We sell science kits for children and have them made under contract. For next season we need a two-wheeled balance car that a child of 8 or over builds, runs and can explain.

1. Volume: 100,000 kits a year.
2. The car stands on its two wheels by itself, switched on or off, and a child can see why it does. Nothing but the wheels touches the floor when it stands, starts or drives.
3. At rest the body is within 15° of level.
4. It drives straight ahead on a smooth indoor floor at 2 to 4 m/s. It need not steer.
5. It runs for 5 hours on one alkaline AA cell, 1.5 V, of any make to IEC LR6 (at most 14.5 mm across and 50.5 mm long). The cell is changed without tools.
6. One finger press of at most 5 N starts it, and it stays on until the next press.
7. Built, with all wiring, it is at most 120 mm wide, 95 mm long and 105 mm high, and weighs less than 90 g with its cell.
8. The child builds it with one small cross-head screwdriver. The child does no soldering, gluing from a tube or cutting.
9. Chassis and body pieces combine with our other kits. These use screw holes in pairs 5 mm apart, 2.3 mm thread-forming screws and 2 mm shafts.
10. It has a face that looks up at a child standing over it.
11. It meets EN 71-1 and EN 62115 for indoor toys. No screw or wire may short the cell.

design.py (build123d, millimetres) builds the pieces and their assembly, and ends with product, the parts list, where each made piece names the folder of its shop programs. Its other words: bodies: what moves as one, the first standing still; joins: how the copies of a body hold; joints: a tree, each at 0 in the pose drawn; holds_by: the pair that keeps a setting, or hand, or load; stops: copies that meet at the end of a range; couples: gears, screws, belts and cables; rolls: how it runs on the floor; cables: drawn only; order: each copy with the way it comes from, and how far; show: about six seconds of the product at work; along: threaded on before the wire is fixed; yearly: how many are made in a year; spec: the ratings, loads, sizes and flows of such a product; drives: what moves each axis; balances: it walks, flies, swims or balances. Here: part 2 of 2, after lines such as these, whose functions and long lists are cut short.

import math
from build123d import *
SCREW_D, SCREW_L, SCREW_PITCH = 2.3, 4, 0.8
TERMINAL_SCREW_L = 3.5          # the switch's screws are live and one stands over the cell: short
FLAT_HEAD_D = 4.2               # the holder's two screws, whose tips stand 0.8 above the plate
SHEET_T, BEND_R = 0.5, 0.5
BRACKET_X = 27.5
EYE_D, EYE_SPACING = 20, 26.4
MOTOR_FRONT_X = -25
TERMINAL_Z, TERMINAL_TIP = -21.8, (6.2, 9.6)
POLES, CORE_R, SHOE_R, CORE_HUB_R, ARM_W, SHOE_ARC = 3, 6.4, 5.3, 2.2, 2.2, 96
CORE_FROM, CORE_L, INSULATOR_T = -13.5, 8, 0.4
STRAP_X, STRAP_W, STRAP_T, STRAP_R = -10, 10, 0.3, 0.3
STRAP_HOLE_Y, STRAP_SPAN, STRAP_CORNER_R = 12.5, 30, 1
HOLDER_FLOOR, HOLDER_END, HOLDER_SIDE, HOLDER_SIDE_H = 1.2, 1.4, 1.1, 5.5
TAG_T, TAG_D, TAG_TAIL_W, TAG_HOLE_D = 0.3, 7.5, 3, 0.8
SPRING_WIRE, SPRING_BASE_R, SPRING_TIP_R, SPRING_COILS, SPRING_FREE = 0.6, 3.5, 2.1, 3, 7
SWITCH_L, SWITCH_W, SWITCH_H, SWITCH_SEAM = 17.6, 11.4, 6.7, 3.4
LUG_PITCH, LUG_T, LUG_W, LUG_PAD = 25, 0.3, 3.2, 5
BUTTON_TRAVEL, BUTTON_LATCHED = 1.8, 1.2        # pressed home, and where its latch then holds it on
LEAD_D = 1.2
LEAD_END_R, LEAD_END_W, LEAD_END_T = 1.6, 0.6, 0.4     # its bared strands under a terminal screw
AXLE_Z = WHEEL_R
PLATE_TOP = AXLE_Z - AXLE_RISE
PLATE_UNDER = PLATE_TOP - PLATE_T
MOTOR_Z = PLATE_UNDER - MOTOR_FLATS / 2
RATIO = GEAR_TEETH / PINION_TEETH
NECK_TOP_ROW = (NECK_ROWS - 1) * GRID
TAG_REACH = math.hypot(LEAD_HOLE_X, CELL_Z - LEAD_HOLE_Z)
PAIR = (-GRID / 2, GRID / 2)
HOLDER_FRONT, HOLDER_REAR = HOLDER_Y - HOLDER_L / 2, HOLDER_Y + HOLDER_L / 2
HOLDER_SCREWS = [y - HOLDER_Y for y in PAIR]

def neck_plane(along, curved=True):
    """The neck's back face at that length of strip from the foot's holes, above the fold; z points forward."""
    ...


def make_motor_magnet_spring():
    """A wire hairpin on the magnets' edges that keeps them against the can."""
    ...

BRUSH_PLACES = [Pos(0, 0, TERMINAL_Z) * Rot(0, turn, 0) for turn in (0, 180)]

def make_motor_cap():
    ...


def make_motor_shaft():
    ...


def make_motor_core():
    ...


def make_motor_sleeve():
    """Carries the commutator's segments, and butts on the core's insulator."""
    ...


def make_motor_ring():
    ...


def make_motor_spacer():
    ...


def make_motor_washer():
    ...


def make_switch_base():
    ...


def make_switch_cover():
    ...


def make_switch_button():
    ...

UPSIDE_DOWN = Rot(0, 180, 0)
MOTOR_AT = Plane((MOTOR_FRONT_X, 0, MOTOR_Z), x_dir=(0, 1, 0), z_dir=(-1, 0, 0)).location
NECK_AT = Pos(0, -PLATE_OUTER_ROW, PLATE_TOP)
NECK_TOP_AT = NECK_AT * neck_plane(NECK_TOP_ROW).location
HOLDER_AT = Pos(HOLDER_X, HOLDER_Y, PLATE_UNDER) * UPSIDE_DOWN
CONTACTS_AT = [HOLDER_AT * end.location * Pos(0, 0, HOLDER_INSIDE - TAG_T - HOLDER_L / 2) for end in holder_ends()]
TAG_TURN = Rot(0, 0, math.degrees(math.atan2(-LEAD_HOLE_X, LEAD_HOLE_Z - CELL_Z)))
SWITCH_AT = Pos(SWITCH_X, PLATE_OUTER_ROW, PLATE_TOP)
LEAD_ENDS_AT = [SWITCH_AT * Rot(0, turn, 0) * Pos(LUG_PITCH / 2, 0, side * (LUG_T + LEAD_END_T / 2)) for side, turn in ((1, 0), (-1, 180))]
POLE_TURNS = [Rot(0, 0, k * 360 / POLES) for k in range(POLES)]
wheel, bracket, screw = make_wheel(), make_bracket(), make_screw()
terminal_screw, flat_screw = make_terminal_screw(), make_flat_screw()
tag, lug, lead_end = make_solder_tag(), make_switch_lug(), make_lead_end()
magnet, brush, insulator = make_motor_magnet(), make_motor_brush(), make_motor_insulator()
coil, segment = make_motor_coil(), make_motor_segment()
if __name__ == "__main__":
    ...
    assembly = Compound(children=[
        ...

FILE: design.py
        *[MOTOR_AT * Rot(0, 0, turn) * magnet for turn in (0, 180)],  # Motor magnet
        MOTOR_AT * make_motor_magnet_spring(),  # Motor magnet keeper-1
        MOTOR_AT * make_motor_cap(),  # Motor end cap-1
        *[MOTOR_AT * place * brush for place in BRUSH_PLACES],  # Motor brush
        MOTOR_AT * make_motor_shaft(),  # Motor shaft-1
        MOTOR_AT * Pos(0, 0, CORE_FROM) * make_motor_core(),  # Motor core-1
        *[MOTOR_AT * Pos(0, 0, z) * insulator for z in (CORE_FROM - INSULATOR_T, CORE_FROM + CORE_L)],  # Motor insulator
        *[MOTOR_AT * turn * coil for turn in POLE_TURNS],  # Motor coil
        MOTOR_AT * make_motor_sleeve(),  # Commutator sleeve-1
        *[MOTOR_AT * turn * Rot(0, 0, 180 / POLES + 15) * segment for turn in POLE_TURNS],  # Commutator segment
        MOTOR_AT * make_motor_ring(),  # Commutator ring-1
        MOTOR_AT * make_motor_spacer(),  # Motor spacer-1
        MOTOR_AT * make_motor_washer(),  # Motor washer-1
        SWITCH_AT * make_switch_base(),  # Switch base-1
        SWITCH_AT * make_switch_cover(),  # Switch cover-1
        *[SWITCH_AT * Rot(0, 0, turn) * lug for turn in (0, 180)],  # Switch lug
        SWITCH_AT * make_switch_button(),  # Switch button-1
        *[place * lead_end for place in LEAD_ENDS_AT],  # Lead end
        *[Pos(side * BRACKET_X, y, PLATE_TOP + SHEET_T) * screw for side in (1, -1) for y in PAIR],  # Screw
        *[Pos(STRAP_X + x, side * STRAP_HOLE_Y, PLATE_UNDER - STRAP_T) * UPSIDE_DOWN * screw for side in (1, -1) for x in PAIR],  # Screw
        *[NECK_AT * Pos(x, 0, SHEET_T) * screw for x in PAIR],  # Screw
        *[NECK_TOP_AT * Pos(x, 0, SHEET_T) * screw for x in PAIR],  # Screw
        *[SWITCH_AT * Pos(side * LUG_PITCH / 2, 0, LUG_T + LEAD_END_T) * terminal_screw for side in (1, -1)],  # Terminal screw
        *[HOLDER_AT * Pos(0, y, HOLDER_FLOOR) * flat_screw for y in HOLDER_SCREWS],  # Flat screw
    ])


# ================================================================ product

def copies(name, first, last=None):
    return [f"{name}-{k}" for k in (range(first, last + 1) if last else range(1, first + 1))]


def point(place, *local):
    return [round(v, 2) for v in (place * Pos(*local)).position]


def lead(finish, start_way, end_way, *points):
    """A lead through points on the body; between its ends it heads from the point before to the point after."""
    ways = [start_way, *[Vector(*b) - Vector(*a) for a, b in zip(points, points[2:])], end_way]
    return {"d": LEAD_D, "finish": finish, "through": [["body", list(p), [round(v, 3) for v in Vector(w).normalized()]] for p, w in zip(points, ways)]}


def made(folder, material, finish, **more):
    return {"folder": folder, "material": material, "finish": finish, **more}


def part_of(unit, material, finish, grams, **more):
    return {"bought": unit, "material": material, "finish": finish, "grams": grams, **more}


def forming_screw(name, grams, thread_from=0.0, length=SCREW_L):
    thread = {"male": True, "d": SCREW_D, "pitch": -SCREW_PITCH, "from": [0, 0, thread_from], "to": [0, 0, -length]}
    return {**part_of(name, "steel", "nickel steel", grams), "threads": [thread]}


MOTOR = "brushed DC motor, 130 size, 1.5 V 0.4 W, 5300 rpm, stall 1.5 mN m"
# The spur pair passes 90% of the torque. A middle winding of this size: 0.45 mN m running, 1.5 mN m stalled
MOTOR_RPM = 3700
RUNNING_TORQUE, STALL_TORQUE = (round(torque * RATIO * 0.9, 4) for torque in (0.00045, 0.0015))
SWITCH = "latching push-button switch with screw lugs, 30 V 1.5 A"
CELL = "alkaline cell AA LR6, 1.5 V 2.4 Ah"
HOLDER = f"open holder for 1 x AA with leads, riveted nickel-plated steel spring {SPRING_FREE} mm free"
EYE = f"self-adhesive wiggle eye {EYE_D} mm"
MOTOR_FIXED = ["Motor can-1", "Motor bush-1", *copies("Motor magnet", 2), "Motor magnet keeper-1", "Motor end cap-1", *copies("Motor brush", 2)]
MOTOR_ROTOR = ["Motor shaft-1", "Motor core-1", *copies("Motor insulator", 2), *copies("Motor coil", POLES), "Commutator sleeve-1",
               *copies("Commutator segment", POLES), "Commutator ring-1", "Motor spacer-1", "Motor washer-1"]
SWITCH_FIXED = ["Switch base-1", "Switch cover-1", *copies("Switch lug", 2)]
SWITCH_MOVING = ["Switch button-1"]
HOLDER_PARTS = ["Cell holder-1", *copies("Solder tag", 2), "Eyelet-1", "Spring eyelet-1", "Contact spring-1"]
FORWARD = list(neck_plane(NECK_TOP_ROW).z_dir)
UP, DOWN = [0, 0, 1], [0, 0, -1]
PLUS_TAG, MINUS_TAG = (point(contact * TAG_TURN, 0, TAG_REACH, TAG_T) for contact in CONTACTS_AT)
FRONT_TERMINAL, REAR_TERMINAL = (point(MOTOR_AT, side * TERMINAL_TIP[0], TERMINAL_TIP[1], TERMINAL_Z) for side in (-1, 1))
LEFT_LUG, RIGHT_LUG = (point(place, LEAD_END_R, LUG_PAD / 2, 0) for place in LEAD_ENDS_AT)

product = {
    "name": "Two-wheeled pendulum balance car, toy robot kit",
    "yearly": 100000,
    "pieces": {
        "Plate": made("plate", "ABS", "#58b4f0 plastic"),
        "Axle bracket": made("axle_bracket", "steel DC01", "nickel steel"),
        "Axle": made("axle", "cold-heading steel C10C", "nickel steel"),
        "Wheel": made("wheel", "PP", "#ffd21a plastic"),
        "Axle gear": made("axle_gear", "acetal (POM)", "#f3ece4 plastic"),
        "Pinion": made("pinion", "acetal (POM)", "#f3ece4 plastic"),
        "Collar": made("collar", "HDPE", "#ff8430 plastic"),
        "Motor strap": made("motor_strap", "steel DC01", "nickel steel", flexible=True),
        "Neck": made("neck", "steel DC01", "nickel steel", set=True),
        "Head": made("head", "ABS", "#ff5a1e plastic"),
        "Eye pad": part_of(EYE, "foam", "white foam", 0.02),
        "Eye back": part_of(EYE, "PET", "white plastic", 0.21),
        "Pupil": part_of(EYE, "PET", "#050505 plastic", 0.08),
        "Eye dome": part_of(EYE, "PET", "clear", 0.15),
        "Cell holder": part_of(HOLDER, "PP", "black plastic", 2.5),
        "Solder tag": part_of(HOLDER, "brass", "tin", 0.13),
        "Eyelet": part_of(HOLDER, "brass", "nickel", 0.13),
        "Spring eyelet": part_of(HOLDER, "brass", "nickel", 0.14),
        "Contact spring": part_of(HOLDER, "spring steel", "nickel steel", 0.18, flexible=True),
        "Cell": part_of(CELL, "steel", "#c9a73c plastic", 23),
        "Motor can": part_of(MOTOR, "steel", "zinc steel", 5),
        "Motor bush": part_of(MOTOR, "sintered bronze", "bronze", 0.3),
        "Motor magnet": part_of(MOTOR, "ferrite", "#303234 plastic", 2.1),
        "Motor magnet keeper": part_of(MOTOR, "spring steel", "steel", 0.07),
        "Motor end cap": part_of(MOTOR, "PA6", "#d8d4c4 plastic", 1.1),
        "Motor brush": part_of(MOTOR, "phosphor bronze", "copper", 0.03),
        "Motor shaft": part_of(MOTOR, "steel", "steel", 0.9),
        "Motor core": part_of(MOTOR, "electrical steel", "steel", 3.8),
        "Motor insulator": part_of(MOTOR, "PA6", "#e8886a plastic", 0.03),
        "Motor coil": part_of(MOTOR, "copper", "copper", 0.45),
        "Commutator sleeve": part_of(MOTOR, "PA6", "#b8a878 plastic", 0.06),
        "Commutator segment": part_of(MOTOR, "copper", "copper", 0.03),
        "Commutator ring": part_of(MOTOR, "PA6", "#a83828 plastic", 0.01),
        "Motor spacer": part_of(MOTOR, "brass", "brass", 0.05),
        "Motor washer": part_of(MOTOR, "PA6", "white plastic", 0.01),
        "Switch base": part_of(SWITCH, "PA6", "black plastic", 0.55),
        "Switch cover": part_of(SWITCH, "PA6", "black plastic", 0.55),
        "Switch lug": part_of(SWITCH, "brass", "tin", 0.14),
        "Switch button": part_of(SWITCH, "acetal", "black plastic", 0.15),
        "Lead end": part_of("bared end of a 28 AWG lead", "copper", "tin", 0.02),
        "Screw": forming_screw("thread-forming cross pan head screw 2.3 x 4, flat end", 0.2),
        "Terminal screw": forming_screw("thread-forming cross washer head screw 2.3 x 3.5, flat end", 0.26, length=TERMINAL_SCREW_L),
        "Flat screw": forming_screw("thread-forming cross countersunk screw 2.3 x 4, flat end", 0.14, (SCREW_D - FLAT_HEAD_D) / 2),
    },
    "bodies": {
        "body": ["Plate-1"],
        "wheels": ["Axle-1", *copies("Wheel", 2), "Axle gear-1", "Collar-1"],
        "rotor": [*MOTOR_ROTOR, "Pinion-1"],
        "button": SWITCH_MOVING,
    },
    "joins": [
        *[["Axle-1", copy, "press"] for copy in ("Wheel-1", "Wheel-2", "Axle gear-1", "Collar-1")],
        ["Motor shaft-1", "Pinion-1", "press"],
        ["Motor strap-1", "Motor can-1", "clamp"],
        *[[eyelet, "Cell holder-1", "stake"] for eyelet in ("Eyelet-1", "Spring eyelet-1")],
        ["Cell-1", "Cell holder-1", "snap"],
        ["Switch cover-1", "Switch base-1", "snap"],
        *[[f"Eye pad-{k}", "Head-1", "glue"] for k in (1, 2)],
    ],
    "joints": [
        {"name": "axle", "type": "hinge", "on": "body", "moves": "wheels", "at": [0, 0, AXLE_Z], "axis": [1, 0, 0]},
        {"name": "motor", "type": "hinge", "on": "body", "moves": "rotor", "at": [MOTOR_FRONT_X, 0, MOTOR_Z], "axis": [1, 0, 0]},
        {"name": "switch", "type": "slide", "on": "body", "moves": "button", "at": point(SWITCH_AT, 0, 0, SWITCH_H), "axis": DOWN, "range": [0, BUTTON_TRAVEL],
         "holds_by": ["Switch button-1", "Switch cover-1"]},
    ],
    "stops": [
        {"joint": "switch", "at": 0, "between": ["Switch button-1", "Switch cover-1"]},
        {"joint": "switch", "at": BUTTON_TRAVEL, "between": ["Switch button-1", "Switch base-1"]},
    ],
    "couples": [{"follows": "motor", "drive": "axle", "ratio": -RATIO, "between": ["Pinion-1", "Axle gear-1"]}],
    "drives": [{"joint": "axle", "by": ["Motor can-1", "Motor shaft-1"], "rated": RUNNING_TORQUE, "peak": STALL_TORQUE, "speed": round(MOTOR_RPM * 6 / RATIO), "brake": False}],
    "rolls": {"along": [0, -1, 0], "wheels": [["axle", "Wheel-1"], ["axle", "Wheel-2"]], "driven_by": "axle"},
    # It balances by weight alone, 7 mN m at most, and the axle's hinge is its pitch. It hangs level, and cruises
    # 4 degrees nose up against some 0.5 mN m of losses. The starting torque would throw it over: the holder's rounded tail stops it at
    # 36 degrees and skids until the torque is under 4 mN m, some 0.6 m on. Drawn level
    "balances": True,
    # One rail: the AA cell, 1.5 V, 0.3 A running and 0.75 A stalled, on 28 AWG leads. No driver, sensor, fuse or brake.
    # Red: plus tag to the motor's front terminal. Black: rear terminal to the switch's right lug.
    # Black: left lug to the minus tag. The latching switch is the stop button, and opens the only loop.
    # The holder's two come soldered to its tags; they are soldered at the motor, and hooked under the switch's screws.
    "cables": [
        lead("#d8283c plastic", (0, -1, 0), (1, 0.35, -0.3), PLUS_TAG, (PLUS_TAG[0], HOLDER_FRONT - 1, PLUS_TAG[2]), (8.5, HOLDER_FRONT - 5, 23.6), (-0.5, -33, 28), (-12.4, -31.9, 29.5),
             (-21.8, -26.5, 26.8), (-23.9, -20.5, 23), (-20.3, -14, 17.3), (-12, -9.8, 12.9), FRONT_TERMINAL),
        lead("black plastic", (-0.4, 1, 0), (-0.5, -1, -0.3), RIGHT_LUG, (-10.5, 25, 31.5), (-6.5, 32, 34.5), (4.5, 34, 37.3), (15.5, 35.5, 36), (24.5, 34, 32.5),
             (29, 27, 28.5), (24, 20.6, 27.6), (15, 20.3, 27.6), (7.5, 20.3, 27), (2.5, 18, 21), (0, 12, 13), REAR_TERMINAL),
        lead("black plastic", (-0.3, 1, 0), (0, -1, 0), LEFT_LUG, (14.5, 24.3, 29), (7, 25.8, 27.8), (-0.5, 28, 26.2), (-4.2, 33.5, 27.4), (-3, 37.5, 30.3), (1.5, 40.3, 32.6),
             (8.5, 41.6, 33), (16, 41.8, 30), (21.8, 41.6, 25.4), (MINUS_TAG[0], HOLDER_REAR + 2, MINUS_TAG[2]), MINUS_TAG),
    ],
    "order": [
        {"put": ["Plate-1"]},
        {"put": copies("Axle bracket", 2), "from": UP, "travel": 15},
        {"put": copies("Screw", 4), "from": UP, "travel": 15},
        {"group": "motor", "steps": [{"put": MOTOR_FIXED + MOTOR_ROTOR}, {"put": ["Pinion-1"], "from": [-1, 0, 0], "travel": 10}]},
        {"put": ["@motor"], "from": DOWN, "travel": 20},
        {"put": ["Motor strap-1"], "from": DOWN, "travel": 25},
        {"put": copies("Screw", 5, 8), "from": DOWN, "travel": 25},
        {"put": HOLDER_PARTS, "from": DOWN, "travel": 20},
        {"put": copies("Flat screw", 2), "from": DOWN, "travel": 25},
        {"put": SWITCH_FIXED + SWITCH_MOVING, "from": UP, "travel": 15},
        {"put": copies("Lead end", 2), "from": UP, "travel": 15},
        {"put": copies("Terminal screw", 2), "from": UP, "travel": 15},
        {"group": "axle", "steps": [{"put": ["Axle-1"]}, {"put": ["Axle gear-1"], "from": [-1, 0, 0], "travel": 25}]},
        {"put": ["@axle"], "from": [-1, 0, 0], "travel": 95},
        {"put": ["Collar-1"], "from": [1, 0, 0], "travel": 25},
        # The neck goes on upright, so that a straight driver reaches its screws, and is curved back once they are tight
        {"put": ["Neck-1"], "from": UP, "travel": 15},
        {"put": copies("Screw", 9, 10), "from": UP, "travel": 15},
        {"put": ["Head-1"], "from": [-v for v in FORWARD], "travel": 15},
        {"put": copies("Screw", 11, 12), "from": FORWARD, "travel": 15},
        *[{"put": [f"{part}-{k}" for part in ("Eye pad", "Eye back", "Pupil", "Eye dome")], "from": FORWARD, "travel": 15} for k in (1, 2)],
        {"put": ["Wheel-1"], "from": [1, 0, 0], "travel": 20},
        {"put": ["Wheel-2"], "from": [-1, 0, 0], "travel": 20},
        {"put": ["Cell-1"], "from": DOWN, "travel": 20},
    ],
    "show": [
        {"move": {"switch": BUTTON_TRAVEL}, "seconds": 0.4},
        {"move": {"switch": BUTTON_LATCHED}, "seconds": 0.2},
        {"move": {"axle": 540}, "seconds": 4.5},
        {"move": {"switch": BUTTON_TRAVEL}, "seconds": 0.3},
        {"move": {"switch": 0}, "seconds": 0.4},
    ],
    "spec": {"grams": 76, "volts": 1.5, "watts": 0.45, "run_hours": 5, "use": "toy, indoor",
             "loads": [{"joint": "axle", "newton_metres": STALL_TORQUE}, {"joint": "switch", "newtons": 5}]},
}
